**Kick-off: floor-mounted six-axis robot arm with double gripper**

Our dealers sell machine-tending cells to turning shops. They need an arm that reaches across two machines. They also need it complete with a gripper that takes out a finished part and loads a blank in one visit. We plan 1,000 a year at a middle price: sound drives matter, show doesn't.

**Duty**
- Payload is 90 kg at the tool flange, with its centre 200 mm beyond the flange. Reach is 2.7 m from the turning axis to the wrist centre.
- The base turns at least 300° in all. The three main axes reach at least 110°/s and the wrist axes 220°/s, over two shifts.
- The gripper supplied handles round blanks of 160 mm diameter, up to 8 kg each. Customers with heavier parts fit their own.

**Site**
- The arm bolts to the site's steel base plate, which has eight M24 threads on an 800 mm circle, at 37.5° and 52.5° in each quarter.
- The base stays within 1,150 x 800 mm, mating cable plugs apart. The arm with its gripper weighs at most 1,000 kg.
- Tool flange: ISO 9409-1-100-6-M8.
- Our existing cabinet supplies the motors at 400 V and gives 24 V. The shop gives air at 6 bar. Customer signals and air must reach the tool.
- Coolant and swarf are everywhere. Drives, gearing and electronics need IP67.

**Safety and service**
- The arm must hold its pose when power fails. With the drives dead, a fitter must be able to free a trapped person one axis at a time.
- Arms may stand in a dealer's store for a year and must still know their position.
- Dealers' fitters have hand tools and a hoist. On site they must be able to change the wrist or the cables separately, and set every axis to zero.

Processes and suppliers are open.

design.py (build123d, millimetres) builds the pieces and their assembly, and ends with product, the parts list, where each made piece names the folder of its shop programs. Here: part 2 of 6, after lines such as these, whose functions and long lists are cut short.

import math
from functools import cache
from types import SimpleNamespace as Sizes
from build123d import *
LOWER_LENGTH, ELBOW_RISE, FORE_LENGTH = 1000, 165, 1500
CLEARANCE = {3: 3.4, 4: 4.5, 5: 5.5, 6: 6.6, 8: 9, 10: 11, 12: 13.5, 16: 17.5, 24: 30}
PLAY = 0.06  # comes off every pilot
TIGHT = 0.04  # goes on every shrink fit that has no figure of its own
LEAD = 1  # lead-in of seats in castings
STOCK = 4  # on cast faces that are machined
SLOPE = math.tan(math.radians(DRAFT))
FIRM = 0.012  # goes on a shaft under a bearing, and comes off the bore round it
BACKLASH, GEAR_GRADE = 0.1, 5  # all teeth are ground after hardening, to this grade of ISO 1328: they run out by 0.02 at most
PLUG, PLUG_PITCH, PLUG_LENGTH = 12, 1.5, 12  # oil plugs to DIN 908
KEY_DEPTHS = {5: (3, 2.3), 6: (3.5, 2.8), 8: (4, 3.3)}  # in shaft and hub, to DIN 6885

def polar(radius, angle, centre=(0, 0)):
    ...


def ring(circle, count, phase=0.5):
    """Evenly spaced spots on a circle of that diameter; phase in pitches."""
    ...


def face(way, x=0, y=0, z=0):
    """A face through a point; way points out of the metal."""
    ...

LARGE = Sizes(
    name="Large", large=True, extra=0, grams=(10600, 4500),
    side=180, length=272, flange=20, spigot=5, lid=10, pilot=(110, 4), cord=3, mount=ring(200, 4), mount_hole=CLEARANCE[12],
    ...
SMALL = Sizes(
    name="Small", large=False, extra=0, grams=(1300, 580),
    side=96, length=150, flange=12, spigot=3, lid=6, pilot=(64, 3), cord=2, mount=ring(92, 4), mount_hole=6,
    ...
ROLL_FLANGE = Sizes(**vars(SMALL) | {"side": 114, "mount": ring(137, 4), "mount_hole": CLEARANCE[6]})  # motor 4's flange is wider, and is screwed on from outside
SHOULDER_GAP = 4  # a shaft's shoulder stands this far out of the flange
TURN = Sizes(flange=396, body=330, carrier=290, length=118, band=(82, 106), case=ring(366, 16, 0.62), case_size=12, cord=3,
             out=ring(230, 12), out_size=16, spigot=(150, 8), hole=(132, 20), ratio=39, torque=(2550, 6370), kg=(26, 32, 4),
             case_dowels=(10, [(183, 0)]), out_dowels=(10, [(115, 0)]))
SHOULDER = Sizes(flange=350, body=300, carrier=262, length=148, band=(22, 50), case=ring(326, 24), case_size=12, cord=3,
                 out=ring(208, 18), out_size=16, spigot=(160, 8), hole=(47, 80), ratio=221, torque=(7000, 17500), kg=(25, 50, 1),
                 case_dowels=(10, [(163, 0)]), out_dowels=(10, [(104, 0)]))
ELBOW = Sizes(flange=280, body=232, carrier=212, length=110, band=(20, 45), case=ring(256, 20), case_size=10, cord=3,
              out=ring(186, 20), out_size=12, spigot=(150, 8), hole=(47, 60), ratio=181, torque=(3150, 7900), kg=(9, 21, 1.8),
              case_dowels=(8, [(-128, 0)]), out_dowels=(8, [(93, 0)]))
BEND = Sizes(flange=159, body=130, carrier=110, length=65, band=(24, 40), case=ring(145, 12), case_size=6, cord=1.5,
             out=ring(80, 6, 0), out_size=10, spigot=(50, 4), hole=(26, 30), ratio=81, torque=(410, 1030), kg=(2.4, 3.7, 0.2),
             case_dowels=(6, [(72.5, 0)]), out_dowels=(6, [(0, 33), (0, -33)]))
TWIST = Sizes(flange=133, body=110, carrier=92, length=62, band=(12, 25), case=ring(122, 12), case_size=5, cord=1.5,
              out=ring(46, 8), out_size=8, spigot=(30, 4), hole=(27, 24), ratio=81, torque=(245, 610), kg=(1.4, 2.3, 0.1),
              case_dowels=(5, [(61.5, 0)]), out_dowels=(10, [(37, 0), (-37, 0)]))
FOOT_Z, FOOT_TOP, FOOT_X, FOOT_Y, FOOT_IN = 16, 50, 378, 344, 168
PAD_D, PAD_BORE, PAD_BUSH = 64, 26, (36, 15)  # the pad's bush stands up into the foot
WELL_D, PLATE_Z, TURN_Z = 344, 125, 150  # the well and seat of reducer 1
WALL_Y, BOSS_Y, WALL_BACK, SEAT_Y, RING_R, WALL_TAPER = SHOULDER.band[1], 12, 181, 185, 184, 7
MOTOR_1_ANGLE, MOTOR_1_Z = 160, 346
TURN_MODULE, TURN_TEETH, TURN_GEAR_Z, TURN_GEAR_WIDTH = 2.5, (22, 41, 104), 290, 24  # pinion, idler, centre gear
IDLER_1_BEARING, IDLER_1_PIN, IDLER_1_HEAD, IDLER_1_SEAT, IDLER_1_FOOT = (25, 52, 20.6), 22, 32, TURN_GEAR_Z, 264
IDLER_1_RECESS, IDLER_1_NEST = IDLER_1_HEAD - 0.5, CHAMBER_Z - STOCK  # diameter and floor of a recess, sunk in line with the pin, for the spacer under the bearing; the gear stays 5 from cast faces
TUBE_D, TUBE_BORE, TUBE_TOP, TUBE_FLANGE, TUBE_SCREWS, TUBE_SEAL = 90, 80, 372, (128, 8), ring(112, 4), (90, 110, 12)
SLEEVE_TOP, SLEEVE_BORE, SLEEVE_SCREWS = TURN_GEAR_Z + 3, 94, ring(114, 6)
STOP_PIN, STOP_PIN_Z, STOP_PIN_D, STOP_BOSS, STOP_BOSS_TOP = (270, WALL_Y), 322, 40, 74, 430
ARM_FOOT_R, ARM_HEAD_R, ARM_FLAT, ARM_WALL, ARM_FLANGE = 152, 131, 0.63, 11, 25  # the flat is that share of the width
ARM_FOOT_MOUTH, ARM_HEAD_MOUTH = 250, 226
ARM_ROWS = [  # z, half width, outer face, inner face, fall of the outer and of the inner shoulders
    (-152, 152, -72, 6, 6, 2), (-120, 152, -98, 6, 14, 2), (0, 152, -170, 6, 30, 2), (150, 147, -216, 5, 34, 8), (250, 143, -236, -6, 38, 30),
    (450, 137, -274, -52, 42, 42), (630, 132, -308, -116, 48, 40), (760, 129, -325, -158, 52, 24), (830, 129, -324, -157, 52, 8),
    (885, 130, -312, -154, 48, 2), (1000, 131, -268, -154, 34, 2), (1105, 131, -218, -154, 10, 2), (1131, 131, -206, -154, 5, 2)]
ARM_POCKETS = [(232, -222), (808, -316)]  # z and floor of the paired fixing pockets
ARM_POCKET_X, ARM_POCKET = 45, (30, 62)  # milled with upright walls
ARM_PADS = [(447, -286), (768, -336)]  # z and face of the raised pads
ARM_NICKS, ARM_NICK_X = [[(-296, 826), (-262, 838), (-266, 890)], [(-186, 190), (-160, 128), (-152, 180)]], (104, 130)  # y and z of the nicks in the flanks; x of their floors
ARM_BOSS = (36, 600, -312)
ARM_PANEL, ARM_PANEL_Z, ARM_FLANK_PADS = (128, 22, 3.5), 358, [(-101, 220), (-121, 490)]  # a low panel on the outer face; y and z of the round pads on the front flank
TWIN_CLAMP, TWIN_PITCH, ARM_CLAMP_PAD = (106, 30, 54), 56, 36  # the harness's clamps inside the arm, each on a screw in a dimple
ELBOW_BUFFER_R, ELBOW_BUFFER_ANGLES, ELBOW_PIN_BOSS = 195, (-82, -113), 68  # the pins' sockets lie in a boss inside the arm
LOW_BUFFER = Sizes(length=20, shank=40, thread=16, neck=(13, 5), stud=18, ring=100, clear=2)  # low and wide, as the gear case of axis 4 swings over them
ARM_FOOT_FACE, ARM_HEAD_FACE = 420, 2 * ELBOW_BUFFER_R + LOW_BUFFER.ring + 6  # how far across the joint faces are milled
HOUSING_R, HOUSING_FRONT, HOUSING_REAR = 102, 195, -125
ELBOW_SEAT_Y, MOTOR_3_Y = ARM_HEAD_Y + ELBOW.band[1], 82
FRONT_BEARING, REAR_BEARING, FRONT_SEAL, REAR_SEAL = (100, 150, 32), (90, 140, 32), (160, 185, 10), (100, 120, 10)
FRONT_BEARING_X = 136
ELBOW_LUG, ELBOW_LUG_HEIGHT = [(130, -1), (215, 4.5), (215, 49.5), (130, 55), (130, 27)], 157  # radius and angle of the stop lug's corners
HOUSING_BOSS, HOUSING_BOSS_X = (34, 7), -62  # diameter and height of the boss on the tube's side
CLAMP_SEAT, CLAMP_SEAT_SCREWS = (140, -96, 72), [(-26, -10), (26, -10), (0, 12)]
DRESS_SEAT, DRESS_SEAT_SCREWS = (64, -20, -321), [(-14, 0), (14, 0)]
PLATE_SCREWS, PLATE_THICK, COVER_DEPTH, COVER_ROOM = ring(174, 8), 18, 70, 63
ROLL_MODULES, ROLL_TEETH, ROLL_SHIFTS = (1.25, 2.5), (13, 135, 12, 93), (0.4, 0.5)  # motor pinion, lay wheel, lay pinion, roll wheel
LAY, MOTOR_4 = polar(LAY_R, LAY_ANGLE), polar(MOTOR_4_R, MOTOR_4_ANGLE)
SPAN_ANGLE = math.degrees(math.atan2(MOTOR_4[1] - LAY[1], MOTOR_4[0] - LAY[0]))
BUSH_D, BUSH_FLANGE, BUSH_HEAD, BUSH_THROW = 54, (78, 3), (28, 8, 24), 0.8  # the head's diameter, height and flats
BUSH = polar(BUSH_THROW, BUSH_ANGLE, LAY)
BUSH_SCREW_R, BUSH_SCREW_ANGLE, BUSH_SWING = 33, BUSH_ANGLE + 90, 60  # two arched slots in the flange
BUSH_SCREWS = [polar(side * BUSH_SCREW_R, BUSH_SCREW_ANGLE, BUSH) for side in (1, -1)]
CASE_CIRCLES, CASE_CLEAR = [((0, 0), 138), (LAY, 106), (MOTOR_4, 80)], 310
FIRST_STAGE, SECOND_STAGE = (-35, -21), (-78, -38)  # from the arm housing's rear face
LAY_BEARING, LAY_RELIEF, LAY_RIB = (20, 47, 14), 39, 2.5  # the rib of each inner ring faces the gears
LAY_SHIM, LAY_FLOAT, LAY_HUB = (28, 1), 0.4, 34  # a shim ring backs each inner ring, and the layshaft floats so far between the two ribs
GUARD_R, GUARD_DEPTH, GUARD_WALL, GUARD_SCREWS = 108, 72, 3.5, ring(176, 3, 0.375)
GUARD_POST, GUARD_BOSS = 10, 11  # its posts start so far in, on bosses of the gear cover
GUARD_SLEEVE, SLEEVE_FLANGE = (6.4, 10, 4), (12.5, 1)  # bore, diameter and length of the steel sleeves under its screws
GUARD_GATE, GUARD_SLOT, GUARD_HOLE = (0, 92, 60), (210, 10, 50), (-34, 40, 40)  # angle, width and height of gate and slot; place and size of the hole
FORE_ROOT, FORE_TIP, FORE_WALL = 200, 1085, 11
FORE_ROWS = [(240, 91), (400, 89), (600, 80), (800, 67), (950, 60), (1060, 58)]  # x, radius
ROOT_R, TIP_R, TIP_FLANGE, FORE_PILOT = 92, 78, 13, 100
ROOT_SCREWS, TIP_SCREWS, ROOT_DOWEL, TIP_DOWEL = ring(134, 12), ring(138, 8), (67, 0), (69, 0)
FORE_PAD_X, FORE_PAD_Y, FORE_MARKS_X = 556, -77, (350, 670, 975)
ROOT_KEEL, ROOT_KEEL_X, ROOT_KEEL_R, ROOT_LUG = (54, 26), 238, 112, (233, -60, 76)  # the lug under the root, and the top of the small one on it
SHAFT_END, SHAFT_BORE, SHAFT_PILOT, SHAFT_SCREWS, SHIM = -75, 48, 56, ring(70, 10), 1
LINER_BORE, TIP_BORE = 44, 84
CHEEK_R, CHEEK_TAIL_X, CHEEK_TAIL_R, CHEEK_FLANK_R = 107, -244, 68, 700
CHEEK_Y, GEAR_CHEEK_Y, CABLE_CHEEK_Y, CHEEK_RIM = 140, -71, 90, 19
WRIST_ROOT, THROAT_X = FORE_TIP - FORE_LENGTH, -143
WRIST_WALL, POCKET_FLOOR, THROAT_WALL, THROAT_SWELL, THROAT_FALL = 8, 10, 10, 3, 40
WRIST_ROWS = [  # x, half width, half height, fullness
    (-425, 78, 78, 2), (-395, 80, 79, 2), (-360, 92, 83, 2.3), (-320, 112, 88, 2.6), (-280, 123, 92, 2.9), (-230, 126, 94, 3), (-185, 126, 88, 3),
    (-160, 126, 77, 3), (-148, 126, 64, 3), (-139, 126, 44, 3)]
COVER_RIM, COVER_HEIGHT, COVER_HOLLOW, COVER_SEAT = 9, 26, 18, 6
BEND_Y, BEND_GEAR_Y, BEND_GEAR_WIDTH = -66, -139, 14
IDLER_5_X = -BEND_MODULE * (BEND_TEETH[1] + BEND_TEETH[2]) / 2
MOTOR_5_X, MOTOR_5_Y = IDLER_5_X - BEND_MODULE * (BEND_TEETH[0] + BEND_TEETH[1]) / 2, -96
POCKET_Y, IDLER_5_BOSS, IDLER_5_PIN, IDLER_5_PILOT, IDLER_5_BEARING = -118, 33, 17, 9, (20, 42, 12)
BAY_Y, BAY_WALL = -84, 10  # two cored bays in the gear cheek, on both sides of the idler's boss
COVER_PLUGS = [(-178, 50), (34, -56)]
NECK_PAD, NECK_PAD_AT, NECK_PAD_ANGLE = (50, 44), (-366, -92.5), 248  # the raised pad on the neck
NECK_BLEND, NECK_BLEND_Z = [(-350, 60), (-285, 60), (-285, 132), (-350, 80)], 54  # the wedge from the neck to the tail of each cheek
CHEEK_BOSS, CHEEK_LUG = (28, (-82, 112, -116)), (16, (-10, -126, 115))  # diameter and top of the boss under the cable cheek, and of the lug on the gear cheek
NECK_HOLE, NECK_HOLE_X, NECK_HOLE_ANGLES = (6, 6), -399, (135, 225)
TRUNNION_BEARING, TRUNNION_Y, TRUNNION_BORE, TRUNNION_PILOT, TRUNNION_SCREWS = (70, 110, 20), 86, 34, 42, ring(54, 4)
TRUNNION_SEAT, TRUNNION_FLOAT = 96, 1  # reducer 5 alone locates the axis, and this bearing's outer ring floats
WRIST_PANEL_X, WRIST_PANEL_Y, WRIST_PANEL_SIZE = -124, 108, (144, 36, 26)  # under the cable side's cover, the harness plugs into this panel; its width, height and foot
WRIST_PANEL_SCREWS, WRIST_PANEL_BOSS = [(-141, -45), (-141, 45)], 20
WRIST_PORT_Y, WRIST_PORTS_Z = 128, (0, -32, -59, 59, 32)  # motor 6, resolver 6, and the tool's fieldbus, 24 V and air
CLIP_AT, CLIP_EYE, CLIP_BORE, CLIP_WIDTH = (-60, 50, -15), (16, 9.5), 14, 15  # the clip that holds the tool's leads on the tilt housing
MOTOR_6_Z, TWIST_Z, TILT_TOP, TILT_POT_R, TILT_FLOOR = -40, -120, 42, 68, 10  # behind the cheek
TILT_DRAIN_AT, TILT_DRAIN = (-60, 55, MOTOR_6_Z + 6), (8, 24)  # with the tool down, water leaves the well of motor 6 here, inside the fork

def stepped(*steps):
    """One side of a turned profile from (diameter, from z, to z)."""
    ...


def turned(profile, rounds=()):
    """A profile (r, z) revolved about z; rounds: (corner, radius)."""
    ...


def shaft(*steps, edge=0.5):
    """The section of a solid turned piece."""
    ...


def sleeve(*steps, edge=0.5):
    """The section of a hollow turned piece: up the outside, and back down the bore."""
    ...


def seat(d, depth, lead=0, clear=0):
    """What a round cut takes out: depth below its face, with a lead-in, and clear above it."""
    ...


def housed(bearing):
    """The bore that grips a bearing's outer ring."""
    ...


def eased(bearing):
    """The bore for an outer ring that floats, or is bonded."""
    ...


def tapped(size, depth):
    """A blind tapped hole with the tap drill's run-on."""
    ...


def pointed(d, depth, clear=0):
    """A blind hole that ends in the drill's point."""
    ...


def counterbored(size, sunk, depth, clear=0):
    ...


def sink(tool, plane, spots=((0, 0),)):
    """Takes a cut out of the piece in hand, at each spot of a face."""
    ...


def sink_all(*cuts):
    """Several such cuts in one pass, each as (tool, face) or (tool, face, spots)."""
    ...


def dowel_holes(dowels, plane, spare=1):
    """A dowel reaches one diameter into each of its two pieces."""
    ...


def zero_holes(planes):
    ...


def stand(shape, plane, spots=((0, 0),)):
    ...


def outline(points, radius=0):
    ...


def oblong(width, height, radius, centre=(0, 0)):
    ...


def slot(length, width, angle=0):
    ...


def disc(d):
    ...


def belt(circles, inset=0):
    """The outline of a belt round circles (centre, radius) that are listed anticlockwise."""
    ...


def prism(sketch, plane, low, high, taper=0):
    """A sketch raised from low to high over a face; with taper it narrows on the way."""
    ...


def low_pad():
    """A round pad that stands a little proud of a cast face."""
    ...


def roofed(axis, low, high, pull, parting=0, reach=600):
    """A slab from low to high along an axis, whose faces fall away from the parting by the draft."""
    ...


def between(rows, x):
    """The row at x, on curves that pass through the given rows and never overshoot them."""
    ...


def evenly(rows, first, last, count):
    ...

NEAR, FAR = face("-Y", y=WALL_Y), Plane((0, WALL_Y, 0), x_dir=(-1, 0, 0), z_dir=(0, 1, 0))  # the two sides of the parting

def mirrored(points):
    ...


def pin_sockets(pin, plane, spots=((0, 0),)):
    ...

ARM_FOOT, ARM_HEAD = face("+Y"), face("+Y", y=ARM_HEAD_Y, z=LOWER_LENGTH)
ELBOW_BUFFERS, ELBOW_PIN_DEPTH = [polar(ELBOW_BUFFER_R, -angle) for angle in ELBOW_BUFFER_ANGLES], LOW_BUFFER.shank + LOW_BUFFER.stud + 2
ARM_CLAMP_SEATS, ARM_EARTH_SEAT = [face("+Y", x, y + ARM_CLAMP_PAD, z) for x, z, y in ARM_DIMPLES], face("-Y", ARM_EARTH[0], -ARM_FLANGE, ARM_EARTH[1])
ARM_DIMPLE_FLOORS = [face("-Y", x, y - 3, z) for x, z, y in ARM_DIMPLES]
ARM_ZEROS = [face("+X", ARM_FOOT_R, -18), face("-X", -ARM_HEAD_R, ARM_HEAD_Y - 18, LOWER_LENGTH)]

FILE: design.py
def arm_section(z, width, outer, inner, fall, back, wall=0):
    """Across the lower arm: two crowned faces and two flanks, with rounded shoulders between them."""
    flat, width, outer, inner = ARM_FLAT * width - 0.4 * wall, width - wall, outer + 1.1 * wall, inner - 1.1 * wall
    edges = []
    for side in (1, -1):
        points = [Vector(side * x, y, z) for x, y in ((0, outer - flat * SLOPE), (flat, outer), (width, outer + fall), (width, inner - back), (flat, inner), (0, inner + flat * SLOPE))]
        last = points[0]
        for k, share in enumerate(((0.2, 0.3), (0.36, 0.16), (0.1, 0.2), (0.3, 0.2)), 1):
            start, end = (points[k] + (points[k + way] - points[k]) * part for way, part in zip((-1, 1), share))
            edges += [Edge.make_line(last, start), Edge.make_bezier(start, points[k], end)]
            last = end
        edges.append(Edge.make_line(last, points[-1]))
    return Wire(edges)


def arm_rows():
    """Rows at even steps along the arm's edge: round the foot, up the flank, round the head."""
    def end(centre, radius, angle):
        z, _, outer, *rest = between(ARM_ROWS, centre + radius * math.sin(math.radians(angle)))
        return z, radius * math.cos(math.radians(angle)), outer + 12 * (1 - math.cos(math.radians(angle))) ** 2, *rest

    return [*(end(0, ARM_FOOT_R, a) for a in range(-84, 0, 12)), *evenly(ARM_ROWS, 0, LOWER_LENGTH, 31), *(end(LOWER_LENGTH, ARM_HEAD_R, a) for a in range(14, 85, 14))]


def arm_bosses():
    with BuildPart() as bosses:
        for z, y in ARM_PADS:
            add(prism(slot(72, 40), face("-Y", y=y, z=z), -22, 0, 12))
        add(prism(disc(44), face("-Y", ARM_BOSS[0], ARM_BOSS[2], ARM_BOSS[1]), -22, 0, 14))
        width, height, rise = ARM_PANEL
        low, high = (Vector(0, between(ARM_ROWS, z)[2], z) for z in (ARM_PANEL_Z - height, ARM_PANEL_Z + height))
        add(prism(oblong(width, height, 6), Plane((low + high) / 2, x_dir=(1, 0, 0), z_dir=Vector(1, 0, 0).cross(high - low)), -2, rise, 20))
        for y, z in ARM_FLANK_PADS:
            stand(low_pad(), face("+X", between(ARM_ROWS, z)[1], y, z))
    return bosses.part


def arm_nicks(wall=0):
    nicks = []
    for points, floor in zip(ARM_NICKS, ARM_NICK_X):
        middle = sum(map(Vector, points), Vector()) / 3
        nick = prism(outline([tuple(middle + (Vector(point) - middle) * (1 + wall / 10))[:2] for point in points], 4), face("+X"), floor - wall, floor + 40, -4)
        nicks += [nick, nick.mirror(Plane.YZ)]
    return nicks


@cache
def arm_skin():
    with BuildPart() as body:
        add(Solid.make_loft([arm_section(*row) for row in arm_rows()]))
        add(roofed("Z", 1.5 - ARM_FOOT_R, LOWER_LENGTH + ARM_HEAD_R - 1.5, "X"), mode=Mode.INTERSECT)
        add(arm_nicks(), mode=Mode.SUBTRACT)
    return body.part


@cache
def arm_room():
    # the way for the harness, from recess to recess
    with BuildPart() as core:
        add(Solid.make_loft([arm_section(*row, ARM_WALL) for row in evenly(ARM_ROWS, 70, LOWER_LENGTH - 60, 20)]))
        for plane, reach in ((ARM_FOOT, 170), (ARM_HEAD, ARM_HEAD_FACE / 2 + 4)):
            sink(prism(oblong(400, 2 * reach, 0), Plane.XY, -ARM_FLANGE - STOCK, 30), plane)
        for spots in (ELBOW_BUFFERS, [ELBOW_BUFFERS[1], (-ARM_HEAD_R, ELBOW_BUFFERS[1][1])]):  # the boss runs on into the rear flank
            sink(prism(belt([(spot, ELBOW_PIN_BOSS / 2) for spot in spots]), Plane.XY, -ELBOW_PIN_DEPTH, 0), ARM_HEAD)
        add(arm_nicks(9), mode=Mode.SUBTRACT)
        for z, y in ARM_POCKETS:
            sink(prism(oblong(2 * ARM_POCKET_X + 44, 76, 16), Plane.XY, -20, 30), face("-Y", y=y, z=z))
        for plane in ARM_CLAMP_SEATS:
            sink(prism(oblong(TWIN_PITCH, TWIN_CLAMP[1] + 4, 8), Plane.XY, -40, 0), plane)
        for plane, reducer, mouth, out in ((ARM_FOOT, SHOULDER, ARM_FOOT_MOUTH, 250), (ARM_HEAD, ELBOW, ARM_HEAD_MOUTH, 220)):
            stand(turned([(0, 50), *stepped((reducer.spigot[0] - 2 * STOCK, 50, -ARM_FLANGE - STOCK), (mouth, -ARM_FLANGE - STOCK, -out)), (0, -out)]), plane)
    return core.part


def make_lower_arm():
    with BuildPart() as arm:
        add(arm_skin())
        add(arm_bosses())
        add(arm_room(), mode=Mode.SUBTRACT)
        for plane, reducer, mouth, reach in ((ARM_FOOT, SHOULDER, ARM_FOOT_MOUTH, ARM_FOOT_FACE), (ARM_HEAD, ELBOW, ARM_HEAD_MOUTH, ARM_HEAD_FACE)):
            sink_all(
                (seat(reach, 0, 0, 20), plane),
                (seat(reducer.spigot[0], 40, LEAD), plane),
                (seat(mouth - 4, STOCK + 1), plane.offset(-ARM_FLANGE)),
                (seat(CLEARANCE[reducer.out_size], 30), plane, reducer.out))
            dowel_holes(reducer.out_dowels, plane)
        pin_sockets(LOW_BUFFER, ARM_HEAD, ELBOW_BUFFERS)
        floors = [face("-Y", side * ARM_POCKET_X, y, z) for z, y in ARM_POCKETS for side in (1, -1)]
        sink_all(
            *((prism(slot(*ARM_POCKET[::-1], 90), Plane.XY, 0, 40), floor) for floor in floors),
            *((seat(28, 0, 0, 30), floor) for floor in ARM_DIMPLE_FLOORS))
        sink_all(
            *((tapped(10, 12), floor, [(0, -14), (0, 14)]) for floor in floors),
            *((tapped(8, 12), face("-Y", y=y, z=z), [(-15, 0), (15, 0)]) for z, y in ARM_PADS),
            (tapped(10, 12), face("-Y", ARM_BOSS[0], ARM_BOSS[2], ARM_BOSS[1])),
            *((seat(CLEARANCE[8], ARM_CLAMP_PAD + 4), floor) for floor in ARM_DIMPLE_FLOORS),
            (tapped(6, 12), ARM_EARTH_SEAT))
        zero_holes(ARM_ZEROS)
    return arm.part


# ================================================================ arm housing
HOUSING_NOSE, HOUSING_TAIL = face("+X", x=HOUSING_FRONT), face("-X", x=HOUSING_REAR)
ELBOW_SEAT, MOTOR_3_SEAT = face("-Y", y=ELBOW_SEAT_Y, z=-ELBOW_RISE), face("+Y", y=MOTOR_3_Y, z=-ELBOW_RISE)
ALONG_4, ALONG_3 = face("+X"), face("+Y", z=-ELBOW_RISE)
ELBOW_OIL, PLATE_DOWELS = [(0, 104), (104, 0), (-104, 0)], ring(174, 2, 0)
HOUSING_ZEROS = [face("-X", -ELBOW.flange / 2, ELBOW_SEAT_Y + 20, -ELBOW_RISE), face("+Y", HOUSING_FRONT - 18, HOUSING_R)]


@cache
def housing_outer():
    r = ELBOW.flange / 2
    barrel = [(0, ELBOW_SEAT_Y - STOCK), (r - 1, ELBOW_SEAT_Y - STOCK), (r + 2, 0), (r, 36), (120, MOTOR_3_Y - 8), (118, MOTOR_3_Y + STOCK), (0, MOTOR_3_Y + STOCK)]
    with BuildPart() as body:
        add(prism(disc(2 * HOUSING_R), ALONG_4, -200, 250) & roofed("X", -r - STOCK - 1, HOUSING_FRONT + STOCK + 1, "Y"))
        stand(turned(barrel, [(3, 30)]), ALONG_3)
        fillet(body.edges(Select.NEW), 8)
        add(roofed("X", HOUSING_REAR - STOCK - 1, 300, "Y") + roofed("Z", -400, -HOUSING_R - 20, "Y"), mode=Mode.INTERSECT)
        web = outline([(0, -ELBOW_RISE), (128, -222), (186, -96), (186, 0), (0, 0)], 12)
        add(prism(web, face("-Y"), 0, 58, 8))
        add(prism(outline(mirrored([(0, -ELBOW_RISE), (128, -222), (186, -96), (186, 0), (0, 0)]), 12), FAR.offset(-WALL_Y), 0, 58, 8))
        add(prism(outline([polar(*corner, (0, -ELBOW_RISE)) for corner in ELBOW_LUG], 10), face("-Y"), 0, ELBOW_LUG_HEIGHT, 3))
        add(prism(disc(HOUSING_BOSS[0]), face("-Y", HOUSING_BOSS_X, -HOUSING_R), -6, HOUSING_BOSS[1], 12))
        add(prism(oblong(96, 56, 10, CLAMP_SEAT[::2]), face("-Y"), 0, -CLAMP_SEAT[1], 2))
        for plane, points in ((face("-Y"), (DRESS_SEAT[0], DRESS_SEAT[2] + 25)), (FAR.offset(-WALL_Y), (-DRESS_SEAT[0], DRESS_SEAT[2] + 25))):
            add(prism(oblong(60, 80, 10, points), plane, 0, -DRESS_SEAT[1], 3))
    return body.part


@cache
def housing_rooms():
    # round the hollow shaft, and behind reducer 3
    rear = HOUSING_REAR + REAR_BEARING[2]
    with BuildPart() as tube:
        add(prism(disc(176), ALONG_4, rear + 12, FRONT_BEARING_X - 12))
        add(prism(disc(274), ALONG_3, -150, 150), mode=Mode.SUBTRACT)
        stand(turned([(0, -190), *stepped((REAR_BEARING[1] - 2 * STOCK - 4, -190, rear + 14), (110, rear + 14, FRONT_BEARING_X - 14), (FRONT_BEARING[1] - 2 * STOCK - 4, FRONT_BEARING_X - 14, 245)), (0, 245)]), ALONG_4)
    with BuildPart() as barrel:
        add(prism(disc(240), ALONG_3, -48, MOTOR_3_Y - 34))
        add(prism(disc(150), ALONG_4, -200, 200), mode=Mode.SUBTRACT)
        add(prism(disc(CASE_CLEAR + 20), ALONG_4, -200, HOUSING_REAR + 12), mode=Mode.SUBTRACT)
        stand(turned([(0, -160), *stepped((ELBOW.body - 2 * STOCK, -160, -46), (170, -46, MOTOR_3_Y - 22), (56, MOTOR_3_Y - 22, 130)), (0, 130)]), ALONG_3)
    return tube.part, barrel.part


def make_arm_housing():
    with BuildPart() as housing:
        add(housing_outer())
        add(housing_rooms(), mode=Mode.SUBTRACT)
        sink(seat(220, 0, 0, 8), HOUSING_NOSE)
        sink(seat(FRONT_SEAL[1], FRONT_SEAL[2], LEAD), HOUSING_NOSE)
        sink(seat(FRONT_SEAL[0] + 6, HOUSING_FRONT - FRONT_BEARING_X - FRONT_BEARING[2] - 2), HOUSING_NOSE)
        sink(seat(housed(FRONT_BEARING), FRONT_BEARING[2] + 2, LEAD), face("+X", x=FRONT_BEARING_X + FRONT_BEARING[2] + 2))
        sink(seat(CASE_CLEAR, 0, 0, 24), HOUSING_TAIL)
        sink(seat(housed(REAR_BEARING), REAR_BEARING[2], LEAD), HOUSING_TAIL)
        sink(tapped(8, 16), HOUSING_TAIL, PLATE_SCREWS)
        sink(seat(8, 12), HOUSING_TAIL, PLATE_DOWELS)
        sink(seat(ELBOW.flange + 4, 0, 0, 45), ELBOW_SEAT)
        sink(seat(ELBOW.body, 68, LEAD), ELBOW_SEAT)
        sink(tapped(ELBOW.case_size, 20), ELBOW_SEAT, ELBOW.case)
        sink(tapped(8, 14), face("-Y", *CLAMP_SEAT), CLAMP_SEAT_SCREWS)
        sink(tapped(8, 14), face("-Y", *DRESS_SEAT), DRESS_SEAT_SCREWS)
        sink(seat(240, 0, 0, 24), MOTOR_3_SEAT)
        sink(seat(LARGE.pilot[0], 24, LEAD), MOTOR_3_SEAT)
        sink(tapped(12, 18), MOTOR_3_SEAT, LARGE.mount)
        sink(seat(PLUG, 36), MOTOR_3_SEAT, ELBOW_OIL)
        dowel_holes(ELBOW.case_dowels, ELBOW_SEAT)
        zero_holes(HOUSING_ZEROS)
    return housing.part


# ---------------------------------------------------------------- gear case of axis 4; z runs forward from the arm housing's rear face
PLATE_FRONT, PLATE_BACK = face("+Z"), face("-Z", z=-PLATE_THICK)
COVER_JOINT, COVER_BACK = face("+Z", z=-PLATE_THICK), face("-Z", z=-PLATE_THICK - COVER_DEPTH)
MOTOR_4_SCREWS = [polar(math.hypot(*ROLL_FLANGE.mount[0]), SPAN_ANGLE + 45 + 90 * k, MOTOR_4) for k in range(4)]
RIM_CIRCLES = CASE_CIRCLES + [((u / 2, v / 2), (r + CASE_CIRCLES[0][1]) / 2) for (u, v), r in CASE_CIRCLES[1:]]  # the last two touch the straight flanks
CASE_ANGLES = [(0, 100), (0, 138), (0, 176), (0, 214), (0, 252), (3, -86), (1, -68), (1, -22), (2, 28), (2, 80), (4, 88)]
CASE_SCREWS = [polar(RIM_CIRCLES[k][1] - 8, angle, RIM_CIRCLES[k][0]) for k, angle in CASE_ANGLES]
CASE_DOWELS = [polar(CASE_CIRCLES[k][1] - 9, angle, CASE_CIRCLES[k][0]) for k, angle in ((0, 195), (1, -45))]
CASE_SEAT, COVER_OIL = 45, [(100, -92), (110, 90)]  # drain, and filler that also vents
BUSH_LENGTH = PLATE_THICK - BUSH_FLANGE[1]
BUSH_LEDGE, BUSH_FACE = PLATE_FRONT.offset(-BUSH_FLANGE[1]), face("-Z", z=-PLATE_THICK - COVER_ROOM - BUSH_LENGTH)


def flipped(spots):
    """The same spots, seen from the other side."""
    return [(u, -v) for u, v in spots]


def bush_seat(plane, spots, screws):
    sink(seat(BUSH_D, BUSH_LENGTH + 1, 0.5), plane, spots)
    sink(tapped(6, 9.5), plane, screws)


@cache
def gear_plate_outer():
    return prism(belt(CASE_CIRCLES, -0.5), Plane.XY, -PLATE_THICK - 3, 3, 2)


def make_gear_plate():
    with BuildPart() as plate:
        add(gear_plate_outer())
        for side in (PLATE_FRONT, PLATE_BACK):
            sink(seat(600, 0, 0, 4), side)
        sink(seat(116, 20), PLATE_FRONT)
        sink(seat(SMALL.pilot[0], 20, 0.5), PLATE_FRONT, [MOTOR_4])
        sink(seat(BUSH_FLANGE[0] + 1, BUSH_FLANGE[1]), PLATE_FRONT, [BUSH])
        bush_seat(BUSH_LEDGE, [BUSH], BUSH_SCREWS)
        sink(counterbored(8, 8.5, 20), PLATE_BACK, PLATE_SCREWS)
        sink(tapped(6, 12), PLATE_FRONT, MOTOR_4_SCREWS)
        sink(seat(6, 20), PLATE_BACK, flipped(CASE_SCREWS))
        sink(seat(8, 20), PLATE_BACK, PLATE_DOWELS)
        sink(seat(6, 10), PLATE_BACK, flipped(CASE_DOWELS))
    return plate.part

@cache
def gear_cover_outer():
    with BuildPart() as body:
        add(prism(belt(CASE_CIRCLES), Plane.XY.offset(-PLATE_THICK), 0, 3))
        add(Solid.make_loft([Plane.XY.offset(-PLATE_THICK - depth) * belt(CASE_CIRCLES, inset).wire() for depth, inset in ((0, 0), (COVER_DEPTH, 3))], ruled=True))
        fillet(body.edges().group_by(Axis.Z)[0], 13)
        for boss in (disc(BUSH_FLANGE[0] + 2), slot(92, 28, -BUSH_SCREW_ANGLE)):
            stand(prism(boss, Plane.XY, COVER_DEPTH - COVER_ROOM - BUSH_LENGTH - 2, 3, 8), BUSH_FACE, flipped([BUSH]))
        stand(prism(disc(140), Plane.XY, -2, 6, 8), COVER_BACK)
        stand(prism(disc(22), Plane.XY, -2, GUARD_BOSS, 6), COVER_BACK, GUARD_SCREWS)
    return body.part


def gear_cover_room():
    with BuildPart() as core:
        add(Solid.make_loft([Plane.XY.offset(-PLATE_THICK - depth) * belt(CASE_CIRCLES, inset).wire() for depth, inset in ((-4, 16), (COVER_ROOM, 17.5))], ruled=True))
        sink(prism(disc(26), Plane.XY, 1, PLUG_LENGTH, 6), COVER_JOINT.offset(-COVER_DEPTH), COVER_OIL)
    return core.part


def make_gear_cover():
    with BuildPart() as cover:
        add(gear_cover_outer())
        add(gear_cover_room(), mode=Mode.SUBTRACT)
        sink(seat(600, 0, 0, 4), COVER_JOINT)
        floor = COVER_JOINT.offset(-COVER_ROOM)
        sink(seat(96, 0, 0, 4), BUSH_FACE, flipped([BUSH]))
        bush_seat(BUSH_FACE, flipped([BUSH]), flipped(BUSH_SCREWS))
        sink(seat(REAR_SEAL[1], REAR_SEAL[2], 0.5), floor)
        sink(seat(REAR_SEAL[0] + 4, 20), floor)
        sink(seat(CLEARANCE[6], CASE_SEAT + 1), COVER_JOINT, CASE_SCREWS)
        sink(seat(6, 8), COVER_JOINT, CASE_DOWELS)
        for (_, angle), spot in zip(CASE_ANGLES, CASE_SCREWS):
            sink(prism(slot(33, 13, -angle), Plane.XY, 0, 40), face("-Z", z=-PLATE_THICK - CASE_SEAT), flipped([polar(10, angle, spot)]))
        sink(tapped(6, 10), COVER_BACK.offset(GUARD_BOSS), GUARD_SCREWS)
        sink(seat(PLUG, PLUG_LENGTH + 1), COVER_BACK, flipped(COVER_OIL))
    return cover.part


GUARD_LEAN = GUARD_DEPTH * math.tan(math.radians(2))


def guard_skin(wall=0):
    return turned([(0, 0), (GUARD_R - wall, 0), (GUARD_R - wall - GUARD_LEAN, GUARD_DEPTH - wall), (0, GUARD_DEPTH - wall)], [(2, 12 - wall)])


def guard_well():
    _, d, length = GUARD_SLEEVE
    return turned([(0, GUARD_POST), *stepped((d - 2 * TIGHT, GUARD_POST, GUARD_POST + length)), (6.5, GUARD_POST + length), (8.5, GUARD_DEPTH + 1), (0, GUARD_DEPTH + 1)])


def guard_hole():
    return prism(disc(GUARD_HOLE[2]), face("-Z", *GUARD_HOLE[:2], GUARD_DEPTH), -1, 2 * GUARD_WALL, 2)


def make_cable_guard():
    """A cup over the end of the hollow shaft; z runs backward from the gear cover."""
    with BuildPart() as guard:
        add(guard_skin())
        add(guard_skin(GUARD_WALL), mode=Mode.SUBTRACT)
        stand(turned([(0, GUARD_POST), (9.5, GUARD_POST), (11.5, GUARD_DEPTH - 2), (0, GUARD_DEPTH - 2)]), Plane.XY, GUARD_SCREWS)
        sink(guard_well(), Plane.XY, GUARD_SCREWS)
        for angle, width, height in (GUARD_GATE, GUARD_SLOT):
            with Locations(Rot(0, 0, angle)):
                add(prism(outline([(-width / 2 - 2, -1), (width / 2 + 2, -1), (width / 2, height), (-width / 2, height)]), face("+X"), 70, 120), mode=Mode.SUBTRACT)
        add(guard_hole(), mode=Mode.SUBTRACT)
    return guard.part


# ================================================================ forearm
FORE_ROOT_FACE, FORE_TIP_FACE = face("-X", x=FORE_ROOT), face("+X", x=FORE_TIP)
FORE_PAD, FORE_ZEROS = face("-Y", FORE_PAD_X, FORE_PAD_Y), [face("+Y", FORE_ROOT + 8, ROOT_R)]


def about_axis_4(side):
    """A solid of revolution from rows of (x, radius)."""
    return turned([(0, side[0][0]), *((r, x) for x, r in side), (0, side[-1][0])])


@cache
def fore_outer():
    neck = FORE_TIP - TIP_FLANGE
    with BuildPart() as body:
        for x, r in evenly(FORE_ROWS, FORE_ROWS[0][0], FORE_ROWS[-1][0], 11):
            with BuildSketch(face("+X", x=x)):
                Circle(r)
        loft()
        stand(about_axis_4([(FORE_ROOT - 10, ROOT_R), (FORE_ROOT + 14, ROOT_R), FORE_ROWS[0]]), ALONG_4)
        stand(about_axis_4([FORE_ROWS[-1], (neck - 6, 58), (neck - 3, 61), (neck - 1.5, TIP_R), (FORE_TIP + 14, TIP_R)]), ALONG_4)
        add(roofed("X", FORE_ROOT - STOCK, FORE_TIP + 5 + STOCK, "Z"), mode=Mode.INTERSECT)
        for x in FORE_MARKS_X:
            stand(low_pad(), face("-Y", x, -between(FORE_ROWS, x)[1]))
        add(prism(oblong(*ROOT_KEEL, 8, (ROOT_KEEL_X, 0)), face("-Z"), ROOT_R - 6, ROOT_KEEL_R, 5))
        add(prism(disc(22), face("+Z", *ROOT_LUG), -20, 0, 8))
    return body.part


@cache
def fore_room():
    # the way for the wrist's cables
    with BuildPart() as core:
        mouth, inside = FORE_PILOT / 2 - STOCK, [(x, r - FORE_WALL) for x, r in FORE_ROWS]
        stand(about_axis_4([(FORE_ROOT - 70, mouth), (FORE_ROOT + 26, mouth), (FORE_ROOT + 30, 74), *inside, (FORE_TIP - 10, TIP_BORE / 2), (FORE_TIP + 80, TIP_BORE / 2)]), ALONG_4)
        sink(prism(slot(76, 44), Plane.XY, -16, 20), FORE_PAD)
    return core.part


def make_forearm():
    with BuildPart() as arm:
        add(fore_outer())
        add(fore_room(), mode=Mode.SUBTRACT)
        sink(seat(200, 0, 0, 6), FORE_ROOT_FACE)
        sink(seat(FORE_PILOT, 8, LEAD), FORE_ROOT_FACE)
        sink(tapped(10, 18), FORE_ROOT_FACE, ROOT_SCREWS)
        sink(seat(8, 12), FORE_ROOT_FACE, [ROOT_DOWEL])
        pilot = (FORE_PILOT - PLAY) / 2
        sink(turned([(pilot, 0), (100, 0), (100, 12), (0, 12), (0, 5), (pilot - LEAD, 5), (pilot, 5 - LEAD)]), FORE_TIP_FACE)
        sink(turned(stepped((124, 0, -5), (170, -5, 0))), FORE_TIP_FACE.offset(-TIP_FLANGE))
        sink(seat(CLEARANCE[8], TIP_FLANGE + 1), FORE_TIP_FACE, TIP_SCREWS)
        sink(seat(8, 9), FORE_TIP_FACE, [TIP_DOWEL])
        sink(prism(slot(58, 32), Plane.XY, 0, 12), FORE_PAD)
        sink(tapped(8, 9), FORE_PAD, [(-12, 0), (12, 0)])
        zero_holes(FORE_ZEROS)
    return arm.part


# ================================================================ wrist
WRIST_NECK, GEAR_SIDE, CABLE_SIDE = face("-X", x=WRIST_ROOT), face("-Y", y=-CHEEK_Y), face("+Y", y=CHEEK_Y)
FLANK_X = ((CHEEK_FLANK_R - CHEEK_R) ** 2 - (CHEEK_FLANK_R - CHEEK_TAIL_R) ** 2 + CHEEK_TAIL_X**2) / (2 * CHEEK_TAIL_X)
FLANK = (FLANK_X, -math.sqrt((CHEEK_FLANK_R - CHEEK_R) ** 2 - FLANK_X**2))
WRIST_PANEL_SEAT, WRIST_PANEL_FACE = face("+Y", y=WRIST_PANEL_Y), face("-X", WRIST_PANEL_X, WRIST_PORT_Y)
RIM_INSET, RIM_SLOTS_X = 10.5, (-20, -200)
WRIST_ZEROS = [face("+X", CHEEK_R, CABLE_CHEEK_Y + 10)]
NECK_HOLES = [Plane((NECK_HOLE_X, *polar(80, angle)), x_dir=(1, 0, 0), z_dir=(0, *polar(1, angle))) for angle in NECK_HOLE_ANGLES]


def on_flank(x):
    return x, FLANK[1] + math.sqrt((CHEEK_FLANK_R - RIM_INSET) ** 2 - (x - FLANK_X) ** 2)


def both_sides(spots):
    return spots + flipped([spot for spot in spots if abs(spot[1]) > 1])


RIM_SLOTS = both_sides([on_flank(x) for x in RIM_SLOTS_X])
RIM_SCREWS = RIM_SLOTS + both_sides([polar(CHEEK_R - RIM_INSET, a) for a in (0, 26, 48, 63, 78)] + [on_flank(x) for x in (-50, -90, -129, -167, -235)]
                                    + [polar(CHEEK_TAIL_R - RIM_INSET, a, (CHEEK_TAIL_X, 0)) for a in (112, 135, 160, 180)])


def egg(inset=0, nose=CHEEK_R, tail=CHEEK_TAIL_R, tail_x=CHEEK_TAIL_X, flank=CHEEK_FLANK_R):
    """The outline of a cheek: round at nose and tail, with arched flanks."""
    x = ((flank - nose) ** 2 - (flank - tail) ** 2 + tail_x**2) / (2 * tail_x)
    centre = (x, -math.sqrt((flank - nose) ** 2 - x**2))
    first, last = (math.degrees(math.atan2(-centre[1], end - x)) for end in (0, tail_x))
    arch = [polar(flank - inset, a, centre) for a in (first, (first + last) / 2, last)]
    under = flipped(arch)
    with BuildSketch() as sketch:
        with BuildLine():
            ThreePointArc(under[0], (nose - inset, 0), arch[0])
            ThreePointArc(*arch)
            ThreePointArc(arch[2], (tail_x - tail + inset, 0), under[2])
            ThreePointArc(*under[::-1])
        make_face()
    return sketch.sketch


def wrist_body(first, last, wall=0, swell=0):
    """swell: the wall gains so much toward the throat, where the skin falls steeply."""
    def section(x, width, height, fullness):
        inset = wall + swell * max(0, 1 - (last - x) / THROAT_FALL) ** 2
        turns = [math.radians(15 * k + 45) for k in range(24)]
        reach = [(abs(math.cos(t)) ** fullness + abs(math.sin(t)) ** fullness) ** (-1 / fullness) for t in turns]
        points = [Vector(x, (width - inset) * r * math.cos(t), (height - inset) * r * math.sin(t)) for t, r in zip(turns, reach)]
        return Wire([Edge.make_spline(points, periodic=True, parameters=list(range(25)))])

    return Solid.make_loft([section(*row) for row in evenly(WRIST_ROWS, first, last, 24)])


@cache
def wrist_outer():
    with BuildPart() as body:
        add(wrist_body(WRIST_ROWS[0][0], WRIST_ROWS[-1][0]))
        add(roofed("X", WRIST_ROOT - STOCK, THROAT_X, "Z"), mode=Mode.INTERSECT)
        add(prism(egg(), face("-Y"), 0, 200) & roofed("Y", -CHEEK_Y - STOCK, GEAR_CHEEK_Y, "Z"))
        add(prism(egg(), face("-Y"), -200, 0) & roofed("Y", CABLE_CHEEK_Y, CHEEK_Y + STOCK, "Z"))
        add(prism(oblong(*NECK_PAD, 6), Plane((*NECK_PAD_AT, 0), x_dir=(*polar(1, NECK_PAD_ANGLE + 90), 0), z_dir=(*polar(1, NECK_PAD_ANGLE), 0)), -9, 0, 12))
        for plan in (NECK_BLEND, flipped(NECK_BLEND)):
            wedge = prism(outline(plan, 4), Plane.XY, 0, NECK_BLEND_Z, 2)
            add([wedge, wedge.mirror(Plane.XY)])
        for way, (d, top) in (("-Z", CHEEK_BOSS), ("+Z", CHEEK_LUG)):
            add(prism(disc(d), face(way, *top), -20, 0, 5))
    return body.part


def cheek_bays():
    """Between the throat, the rim, the ring round reducer 5 and a rib under the idler."""
    start = THROAT_X - 3
    with BuildSketch() as bays:
        add(egg(CHEEK_RIM + 1))
        add(oblong(-start, 2 * CHEEK_R, 0, (start / 2, 0)), mode=Mode.INTERSECT)
        add([disc(BEND.flange + 2 * BAY_WALL), oblong(-4 * start, IDLER_5_BOSS + 2, 0)], mode=Mode.SUBTRACT)
        fillet(bays.vertices(), 6)
    return bays.faces()


@cache
def wrist_rooms():
    # the neck with the room for motor 5 and the cable cheek, and the gear cheek
    with BuildPart() as neck:
        add(wrist_body(WRIST_ROOT + 26, THROAT_X - THROAT_WALL, WRIST_WALL, THROAT_SWELL))
        add(prism(oblong(600, 300, 0, (-250, 0)), face("+Y"), POCKET_Y + POCKET_FLOOR, 104), mode=Mode.INTERSECT)
        add(prism(disc(FORE_PILOT - 2 * STOCK), face("+X"), WRIST_ROOT - 60, WRIST_ROOT + 40))
        add(prism(oblong(104, 104, 20, (MOTOR_5_X, 0)), face("+Y"), MOTOR_5_Y - STOCK, 125))
        add(prism(oblong(60, 64, 8, (MOTOR_5_X - 44, 0)), face("+Y"), 60, 125))
        add(prism(egg(CHEEK_RIM), face("+Y"), CABLE_CHEEK_Y + 12, CHEEK_Y + 40))
        add(prism(disc(TRUNNION_BEARING[1] + 20), face("+Y"), CABLE_CHEEK_Y, 118), mode=Mode.SUBTRACT)
        add(prism(disc(TRUNNION_BEARING[1] - 12), face("+Y"), 60, 125))
        sink(prism(disc(WRIST_PANEL_BOSS), Plane.XY, -10, STOCK - 1), WRIST_PANEL_SEAT, WRIST_PANEL_SCREWS)
        add(prism(disc(102), face("+Y", x=MOTOR_5_X), POCKET_Y, MOTOR_5_Y + 3), mode=Mode.SUBTRACT)
        add(prism(oblong(20, 40, 0, (THROAT_X - THROAT_WALL, 0)), face("+Y"), POCKET_Y, MOTOR_5_Y - STOCK), mode=Mode.SUBTRACT)  # a web from the motor's seat to the throat
    with BuildPart() as gears:
        add(prism(egg(CHEEK_RIM), face("-Y"), -POCKET_Y, CHEEK_Y + 40))
        add([prism(bay, face("-Y"), -BAY_Y, -POCKET_Y) for bay in cheek_bays()])
        add(prism(disc(IDLER_5_BOSS), face("-Y", x=IDLER_5_X), 0, CHEEK_Y + 3), mode=Mode.SUBTRACT)
        stand(turned([(0, 40), *stepped((BEND.body - 2 * STOCK, 40, BEND.band[0] - BEND_Y + STOCK), (BEND.flange - 2, BEND.band[0] - BEND_Y + STOCK, 125)), (0, 125)]), face("-Y"))
        add(prism(disc(SMALL.pilot[0] - 2 * STOCK), face("-Y", x=MOTOR_5_X), -MOTOR_5_Y - 4, 125))
    return neck.part, gears.part


def make_wrist_housing():
    with BuildPart() as wrist:
        add(wrist_outer())
        add(wrist_rooms(), mode=Mode.SUBTRACT)
        sink_all(
            (seat(180, 0, 0, 6), WRIST_NECK),
            (seat(FORE_PILOT, 8, LEAD), WRIST_NECK),
            (tapped(8, 16), WRIST_NECK, TIP_SCREWS),
            (seat(8, 12), WRIST_NECK, [TIP_DOWEL]))
        for side in (GEAR_SIDE, CABLE_SIDE):
            sink(seat(700, 0, 0, 8), side)
            sink(tapped(6, 12), side, RIM_SCREWS)
        ledge = face("-Y", y=BEND_Y - BEND.band[0])
        sink_all(
            (seat(BEND.flange + 3, 0, 0, 40), ledge),
            (seat(BEND.body, 22, 0.5), ledge),
            (tapped(BEND.case_size, 11), ledge, BEND.case))
        dowel_holes(BEND.case_dowels, ledge)
        sink_all(
            (seat(IDLER_5_PIN, IDLER_5_PILOT, 0.5), GEAR_SIDE, [(IDLER_5_X, 0)]),
            (tapped(6, 11), GEAR_SIDE.offset(-IDLER_5_PILOT), [(IDLER_5_X, 0)]),
            (turned(stepped((26, 0, -1), (40, -1, 0))), GEAR_SIDE, [(IDLER_5_X, 0)]))
        motor = face("-Y", MOTOR_5_X, POCKET_Y)
        sink_all(
            (seat(SMALL.pilot[0], 30), motor),
            (counterbored(6, 3, 30), motor, SMALL.mount),
            (seat(104, 0, 0, 4), face("+Y", MOTOR_5_X, MOTOR_5_Y)),
            (seat(eased(TRUNNION_BEARING), 118 - TRUNNION_SEAT + TRUNNION_FLOAT, LEAD), face("+Y", y=118)),
            (seat(WRIST_PANEL_BOSS + 6, 0, 0, STOCK), WRIST_PANEL_SEAT, WRIST_PANEL_SCREWS),
            (tapped(5, 10), WRIST_PANEL_SEAT, WRIST_PANEL_SCREWS))
        for plane in NECK_HOLES:
            sink(pointed(*NECK_HOLE, 2), plane)
        zero_holes(WRIST_ZEROS)
    return wrist.part


COVER_UNDER, COVER_TOP = face("-Z"), face("+Z", z=COVER_HEIGHT)
COVER_RINGS = [((MOTOR_5_X, 0), 54), ((IDLER_5_X, 0), 60), ((0, 0), 56)]
COVER_MARKS = [(IDLER_5_X - 40, 0), (IDLER_5_X + 40, 0), (MOTOR_5_X - 19, 5), (MOTOR_5_X + 19, -5)]
COVER_DIMPLES, COVER_NICK = ring(80, 3, 0), (MOTOR_5_X - 34, 22, 3)  # x, length and width of the nick
PLUG_SEAT, PLUG_FACE, PLUG_WALL = 20, 28, 5


def crown(inset=0):
    return egg(inset, 54, 42, MOTOR_5_X, 3000)


def stacked(*levels):
    return Solid.make_loft([Plane.XY.offset(z) * shape.wire() for z, shape in levels], ruled=True)


def wrist_cover_outer():
    return stacked((-3, egg(-0.3)), (COVER_RIM, egg(0.7)), (COVER_RIM + 4, egg(4)), (COVER_HEIGHT, crown()))


def wrist_cover_room():
    with BuildPart() as core:
        add(stacked((-4, egg(CHEEK_RIM)), (COVER_RIM - 1, egg(CHEEK_RIM + 1)), (COVER_HOLLOW - 3, egg(0, 72, 46, MOTOR_5_X - 6, 700)), (COVER_HOLLOW, crown(2))))
        sink(prism(disc(23), face("-Z", z=COVER_HOLLOW), 0, COVER_HOLLOW - PLUG_SEAT + PLUG_LENGTH, 6), Plane.XY, COVER_PLUGS)
        sink(prism(disc(PLUG_FACE + 2 * PLUG_WALL), Plane.XY, PLUG_SEAT - PLUG_WALL, PLUG_SEAT), Plane.XY, COVER_PLUGS)
    return core.part


def make_wrist_cover():
    with BuildPart() as cover:
        add(wrist_cover_outer())
        add(wrist_cover_room(), mode=Mode.SUBTRACT)
        sink(seat(700, 0, 0, 4), COVER_UNDER)
        sink(counterbored(6, 0, 8, 20), Plane.XY.offset(COVER_SEAT), RIM_SCREWS)
        sink(prism(slot(26, 12), Plane.XY, 0, 20), Plane.XY.offset(COVER_SEAT + 3), RIM_SLOTS)
        for spot, d in COVER_RINGS:
            sink(turned(stepped((d - 6, 0, -1.5), (d, -1.5, 0))), COVER_TOP, [spot])
        sink(seat(18, 3), COVER_TOP, COVER_DIMPLES)
        sink(seat(5, 3), COVER_TOP, COVER_MARKS)
        sink(prism(slot(*COVER_NICK[1:], 90), Plane.XY, -1.5, 0), COVER_TOP, [(COVER_NICK[0], 0)])
        sink(seat(PLUG_FACE, 0, 0, 10), Plane.XY.offset(PLUG_SEAT), COVER_PLUGS)
        sink(seat(PLUG, PLUG_SEAT), Plane.XY.offset(PLUG_SEAT), COVER_PLUGS)
    return cover.part


TILT_GEAR_FACE, TILT_CABLE_FACE = face("-Y", y=BEND_Y), face("+Y", y=TRUNNION_Y)
TWIST_SEAT, MOTOR_6_SEAT = face("-Z", z=TWIST_Z + TWIST.band[1]), face("+Z", z=MOTOR_6_Z)
TILT_ZEROS, CLIP_SEAT = [face("-Z", y=TRUNNION_Y - 8, z=-54), face("-X", x=-TILT_POT_R, z=TWIST_Z + 36)], face("-X", *CLIP_AT)
TILT_DRAIN_FACE = face("-X", *TILT_DRAIN_AT)
TWIST_OIL = [face(way, x=side * (TILT_POT_R - 1), z=MOTOR_6_Z - TILT_FLOOR - 4) for way, side in (("+X", 1), ("-X", -1))]  # filler and drain of axis 6: at the zero of axis 5 one is on top


@cache
def tilt_outer():
    bottom = TWIST_Z + TWIST.band[1] - STOCK
    with BuildPart() as body:
        add(prism(disc(2 * TILT_POT_R), Plane.XY, -150, 0) & roofed("Z", bottom, MOTOR_6_Z + 8, "X"))
        block = outline([(-60, -70), (60, -70), (60, 62), (42, 92), (-42, 92), (-60, 62)], 12)
        add(prism(block, Plane.XY, -100, 100) & prism(oblong(124, 104, 26, (0, -4)), face("-Y"), -100, 100) & roofed("Y", BEND_Y - STOCK + 0.5, TRUNNION_Y + STOCK, "X") & roofed("Z", -54, TILT_TOP + 3, "X"))
    return body.part


@cache
def tilt_rooms():
    # the well of motor 6 and the bore of its reducer
    with BuildPart() as well:
        add(prism(oblong(SMALL.side + 5, SMALL.side + 5, 18), Plane.XY, MOTOR_6_Z + 3, 90))
        add(prism(oblong(30, 50, 10, (0, 51)), Plane.XY, -22, 90))
        add(prism(oblong(80, 40, 10, (0, 49)), Plane.XY, MOTOR_6_Z + 3, 90))
        stand(turned([(0, -140), *stepped((TWIST.body - 2 * STOCK, -140, MOTOR_6_Z - TILT_FLOOR - 3), (SMALL.pilot[0] - 2 * STOCK, MOTOR_6_Z - TILT_FLOOR - 3, 0)), (0, 0)]), Plane.XY)
    return (well.part,)


def make_tilt_housing():
    with BuildPart() as tilt:
        add(tilt_outer())
        add(tilt_rooms(), mode=Mode.SUBTRACT)
        sink(seat(150, 0, 0, 6), TWIST_SEAT)
        sink(seat(TWIST.body, MOTOR_6_Z - TILT_FLOOR - TWIST_SEAT.origin.Z, 0.5), TWIST_SEAT)
        sink(seat(SMALL.pilot[0], 20, 0.5), MOTOR_6_SEAT)
        sink(tapped(TWIST.case_size, 14), TWIST_SEAT, TWIST.case)
        sink(seat(CLEARANCE[6], TILT_FLOOR + 1, 0, 1), MOTOR_6_SEAT, SMALL.mount)
        sink(prism(oblong(SMALL.side + 4, SMALL.side + 4, 18), Plane.XY, 0, 4), MOTOR_6_SEAT)
        sink(seat(210, 0, 0, 6), TILT_GEAR_FACE)
        sink(seat(BEND.spigot[0], 5, 0.5), TILT_GEAR_FACE)
        sink(seat(BEND.out_size, 24), TILT_GEAR_FACE, BEND.out)
        sink(seat(150, 0, 0, 6), TILT_CABLE_FACE)
        sink(seat(TRUNNION_PILOT, 4.5, 0.5), TILT_CABLE_FACE)
        sink(seat(TRUNNION_BORE, 14), TILT_CABLE_FACE)
        sink(tapped(6, 12), TILT_CABLE_FACE, TRUNNION_SCREWS)
        for plane in TWIST_OIL:
            sink(seat(20, 0, 0, 3), plane)
            sink(tapped(PLUG, PLUG_LENGTH + 3), plane)
        sink(tapped(5, 10), CLIP_SEAT)
        sink(seat(*TILT_DRAIN, 0, 1), TILT_DRAIN_FACE)
        dowel_holes(TWIST.case_dowels, TWIST_SEAT)
        dowel_holes(BEND.out_dowels, TILT_GEAR_FACE)
        zero_holes(TILT_ZEROS)
    return tilt.part


# ================================================================ gears and shafts
@cache
def teeth(module, count, shift=0):
    """The outline of an involute spur gear of 20 degrees, with a tooth on +x."""
    pitch, pressure = module * count / 2, math.radians(20)
    base, root, tip = pitch * math.cos(pressure), pitch + module * (shift - 1.25), pitch + module * (shift + 1)

    def half_tooth(radius):
        slant = math.acos(min(1, base / radius))
        width = module * (math.pi / 2 + 2 * shift * math.tan(pressure)) - BACKLASH
        return math.degrees(width / 2 / pitch + math.tan(pressure) - pressure - math.tan(slant) + slant)

    radii = [root + (tip - root) * k / 5 for k in range(6)]
    edges = []
    for k in range(count):
        middle, step = 360 * k / count, 360 / count
        rising, falling = ([Vector(*polar(r, middle + side * half_tooth(r))) for r in radii] for side in (-1, 1))
        edges += [Edge.make_spline(rising), Edge.make_three_point_arc(rising[-1], polar(tip, middle), falling[-1]), Edge.make_spline(falling[::-1]),
                  Edge.make_three_point_arc(falling[0], polar(root, middle + step / 2), polar(root, middle + step - half_tooth(root)))]
    return Face(Wire(edges))


def tip_diameter(gear):
    return gear.module * (gear.count + 2 + 2 * gear.shift)


def toothing(module, count, low, high, shift=0):
    return Sizes(module=module, count=count, low=low, high=high, shift=shift)


def toothed(gear):
    """The step of a turned blank that the teeth are cut from."""
    return tip_diameter(gear), gear.low, gear.high


def hob(gear):
    """Cuts the tooth gaps out of the piece in hand."""
    with BuildSketch(Plane.XY.offset(gear.low), mode=Mode.PRIVATE) as gaps:
        Circle(tip_diameter(gear) / 2 + 1)
        add(teeth(gear.module, gear.count, gear.shift), mode=Mode.SUBTRACT)
    add(prism(gaps.sketch_local, Plane.XY, gear.low, gear.high), mode=Mode.SUBTRACT)


def in_mesh(phase, count, other, angle):
    """How far the gear that lies at that angle from this one is turned."""
    return angle + 180 - (180 - (angle - phase) * count) / other


def keyway(bore, key):
    return prism(outline([(0, -key[0] / 2), (bore / 2 + KEY_DEPTHS[key[0]][1], -key[0] / 2), (bore / 2 + KEY_DEPTHS[key[0]][1], key[0] / 2), (0, key[0] / 2)]), Plane.XY, -100, 100)


def key_bed(d, key, z):
    """The floor of a shaft's keyway."""
    return face("+X", x=d / 2 - KEY_DEPTHS[key[0]][0], z=z)


def make_key(key):
    return prism(slot(key[2], key[0], 90), Plane.XY, 0, key[1])


TURN_PINION = toothing(TURN_MODULE, TURN_TEETH[0], TURN_GEAR_Z - MOTOR_1_Z + SHOULDER_GAP, TURN_GEAR_Z + TURN_GEAR_WIDTH - MOTOR_1_Z + SHOULDER_GAP)
TURN_IDLER, CENTRE_GEAR = (toothing(TURN_MODULE, count, 0, TURN_GEAR_WIDTH) for count in TURN_TEETH[1:])
TURN_PINION_SECTION = sleeve(toothed(TURN_PINION), (46, TURN_PINION.high, 0), (LARGE.end[0], 0, TURN_PINION.low))
TURN_IDLER_SECTION = sleeve(toothed(TURN_IDLER), (44, TURN_GEAR_WIDTH, IDLER_1_BEARING[2]), (eased(IDLER_1_BEARING), IDLER_1_BEARING[2], 0))
TURN_SPACER_SECTION = sleeve((IDLER_1_RECESS - 0.2, IDLER_1_NEST - IDLER_1_SEAT, 0), (IDLER_1_PIN + 0.3, 0, IDLER_1_NEST - IDLER_1_SEAT))
CENTRE_GEAR_SECTION = sleeve(toothed(CENTRE_GEAR), (SLEEVE_BORE, TURN_GEAR_WIDTH, 3), (TURN.hole[0], 3, 0))
PIN_GROOVE, TUBE_GROOVE, TURN_PIN_TOP = (IDLER_1_HEAD - 3, 38, 41), (TUBE_D - 3, 12, 15), MOTOR_1_Z - 1 - IDLER_1_SEAT  # grooves for a cord of 2
TURN_PIN_SECTION = shaft((IDLER_1_PIN + TIGHT, IDLER_1_FOOT + 2 - IDLER_1_SEAT, 0), (IDLER_1_BEARING[0] - FIRM, 4, IDLER_1_BEARING[2]),
                         (IDLER_1_HEAD - PLAY, IDLER_1_BEARING[2], PIN_GROOVE[1]), PIN_GROOVE, (IDLER_1_HEAD - PLAY, PIN_GROOVE[2], TURN_PIN_TOP))
TUBE_Z = TURN_Z - TURN.spigot[1]
TUBE_SECTION = sleeve((TUBE_FLANGE[0], -TUBE_FLANGE[1], 0), (TUBE_D, 0, TUBE_GROOVE[1]), TUBE_GROOVE, (TUBE_D, TUBE_GROOVE[2], TUBE_TOP - TUBE_Z),
                      (TUBE_BORE, TUBE_TOP - TUBE_Z, -TUBE_FLANGE[1]), edge=1.5)
PAD_TOP, STOP_PIN_FLATS = FOOT_Z + PAD_BUSH[1] - 1, (36, 18)
PAD_SECTION = sleeve((PAD_D, 0, FOOT_Z), (PAD_BUSH[0] - 1, FOOT_Z, PAD_TOP), (PAD_BORE, PAD_TOP, 0), edge=1)


def make_turn_pinion():
    with BuildPart() as pinion:
        add(turned(TURN_PINION_SECTION))
        hob(TURN_PINION)
        add(keyway(LARGE.end[0], LARGE.key), mode=Mode.SUBTRACT)
    return pinion.part


def make_turn_idler():
    with BuildPart() as idler:
        add(turned(TURN_IDLER_SECTION))
        hob(TURN_IDLER)
    return idler.part


def make_centre_gear():
    with BuildPart() as gear:
        add(turned(CENTRE_GEAR_SECTION))
        sink(counterbored(8, 9, TURN_GEAR_WIDTH), face("+Z", z=TURN_GEAR_WIDTH), SLEEVE_SCREWS)
        hob(CENTRE_GEAR)
    return gear.part


def make_turn_pin():
    with BuildPart() as pin:
        add(turned(TURN_PIN_SECTION))
        sink(tapped(8, 12), face("+Z", z=TURN_PIN_TOP))  # for a puller
    return pin.part


def make_turn_spacer():
    return turned(TURN_SPACER_SECTION)


def make_cable_tube():
    with BuildPart() as tube:
        add(turned(TUBE_SECTION))
        sink(seat(CLEARANCE[6], TUBE_FLANGE[1]), face("-Z", z=-TUBE_FLANGE[1]), TUBE_SCREWS)
    return tube.part


def make_floor_pad():
    return turned(PAD_SECTION)


def undercut(p):
    return p.neck[0], p.shank, p.shank + p.neck[1]

def stop_pin_section(p):
    return shaft((STOP_PIN_D - PLAY, -p.length, p.shank), undercut(p), (p.thread, undercut(p)[2], p.shank + p.stud), edge=1.5)


def make_stop_pin(p):
    across, high = STOP_PIN_FLATS
    with BuildPart() as pin:
        add(turned(stop_pin_section(p)))
        sink(prism(oblong(40, 10, 0), Plane.XY, -high, 0), face("-Z", z=-p.length), [(0, across / 2 + 5), (0, -across / 2 - 5)])
    return pin.part


# ---------------------------------------------------------------- axis 4; z of gears, layshaft and tail runs forward from the arm housing's rear face, that of the hollow shaft from axis 3
LAY_REAR, LAY_KEY = -PLATE_THICK - COVER_ROOM, (6, 6, 16)
LAY_LOW, LAY_HIGH = LAY_REAR + LAY_FLOAT / 2, -PLATE_THICK - LAY_FLOAT / 2  # where the two inner rings start
LAY_HUB_END = LAY_HIGH - LAY_SHIM[1]
MOTOR_PINION = toothing(ROLL_MODULES[0], ROLL_TEETH[0], FIRST_STAGE[0] - 1, FIRST_STAGE[1] + 1, ROLL_SHIFTS[0])
LAY_WHEEL = toothing(ROLL_MODULES[0], ROLL_TEETH[1], *FIRST_STAGE, -ROLL_SHIFTS[0])
LAY_PINION = toothing(ROLL_MODULES[1], ROLL_TEETH[2], LAY_LOW + LAY_SHIM[1], SECOND_STAGE[1] + 1, ROLL_SHIFTS[1])
ROLL_WHEEL = toothing(ROLL_MODULES[1], ROLL_TEETH[3], *SECOND_STAGE, -ROLL_SHIFTS[1])
LAY_KEY_Z, WHEEL_END, WHEEL_SUNK, TAIL_END = (LAY_PINION.high + LAY_HUB_END) / 2, LAY_REAR - REAR_SEAL[2] - 1, 17, SHAFT_END - HOUSING_REAR
JOURNAL = LAY_BEARING[0] + FIRM
LAY_BORE = JOURNAL - TIGHT  # shrunk on, and keyed
LAYSHAFT_SECTION = shaft((JOURNAL, LAY_LOW - LAY_BEARING[2], LAY_PINION.low), toothed(LAY_PINION), (JOURNAL, LAY_PINION.high, LAY_HIGH + LAY_BEARING[2]))
LAY_WHEEL_SECTION = sleeve((LAY_HUB, LAY_PINION.high, LAY_WHEEL.low), toothed(LAY_WHEEL), (LAY_HUB, LAY_WHEEL.high, LAY_HUB_END), (LAY_BORE, LAY_HUB_END, LAY_PINION.high))
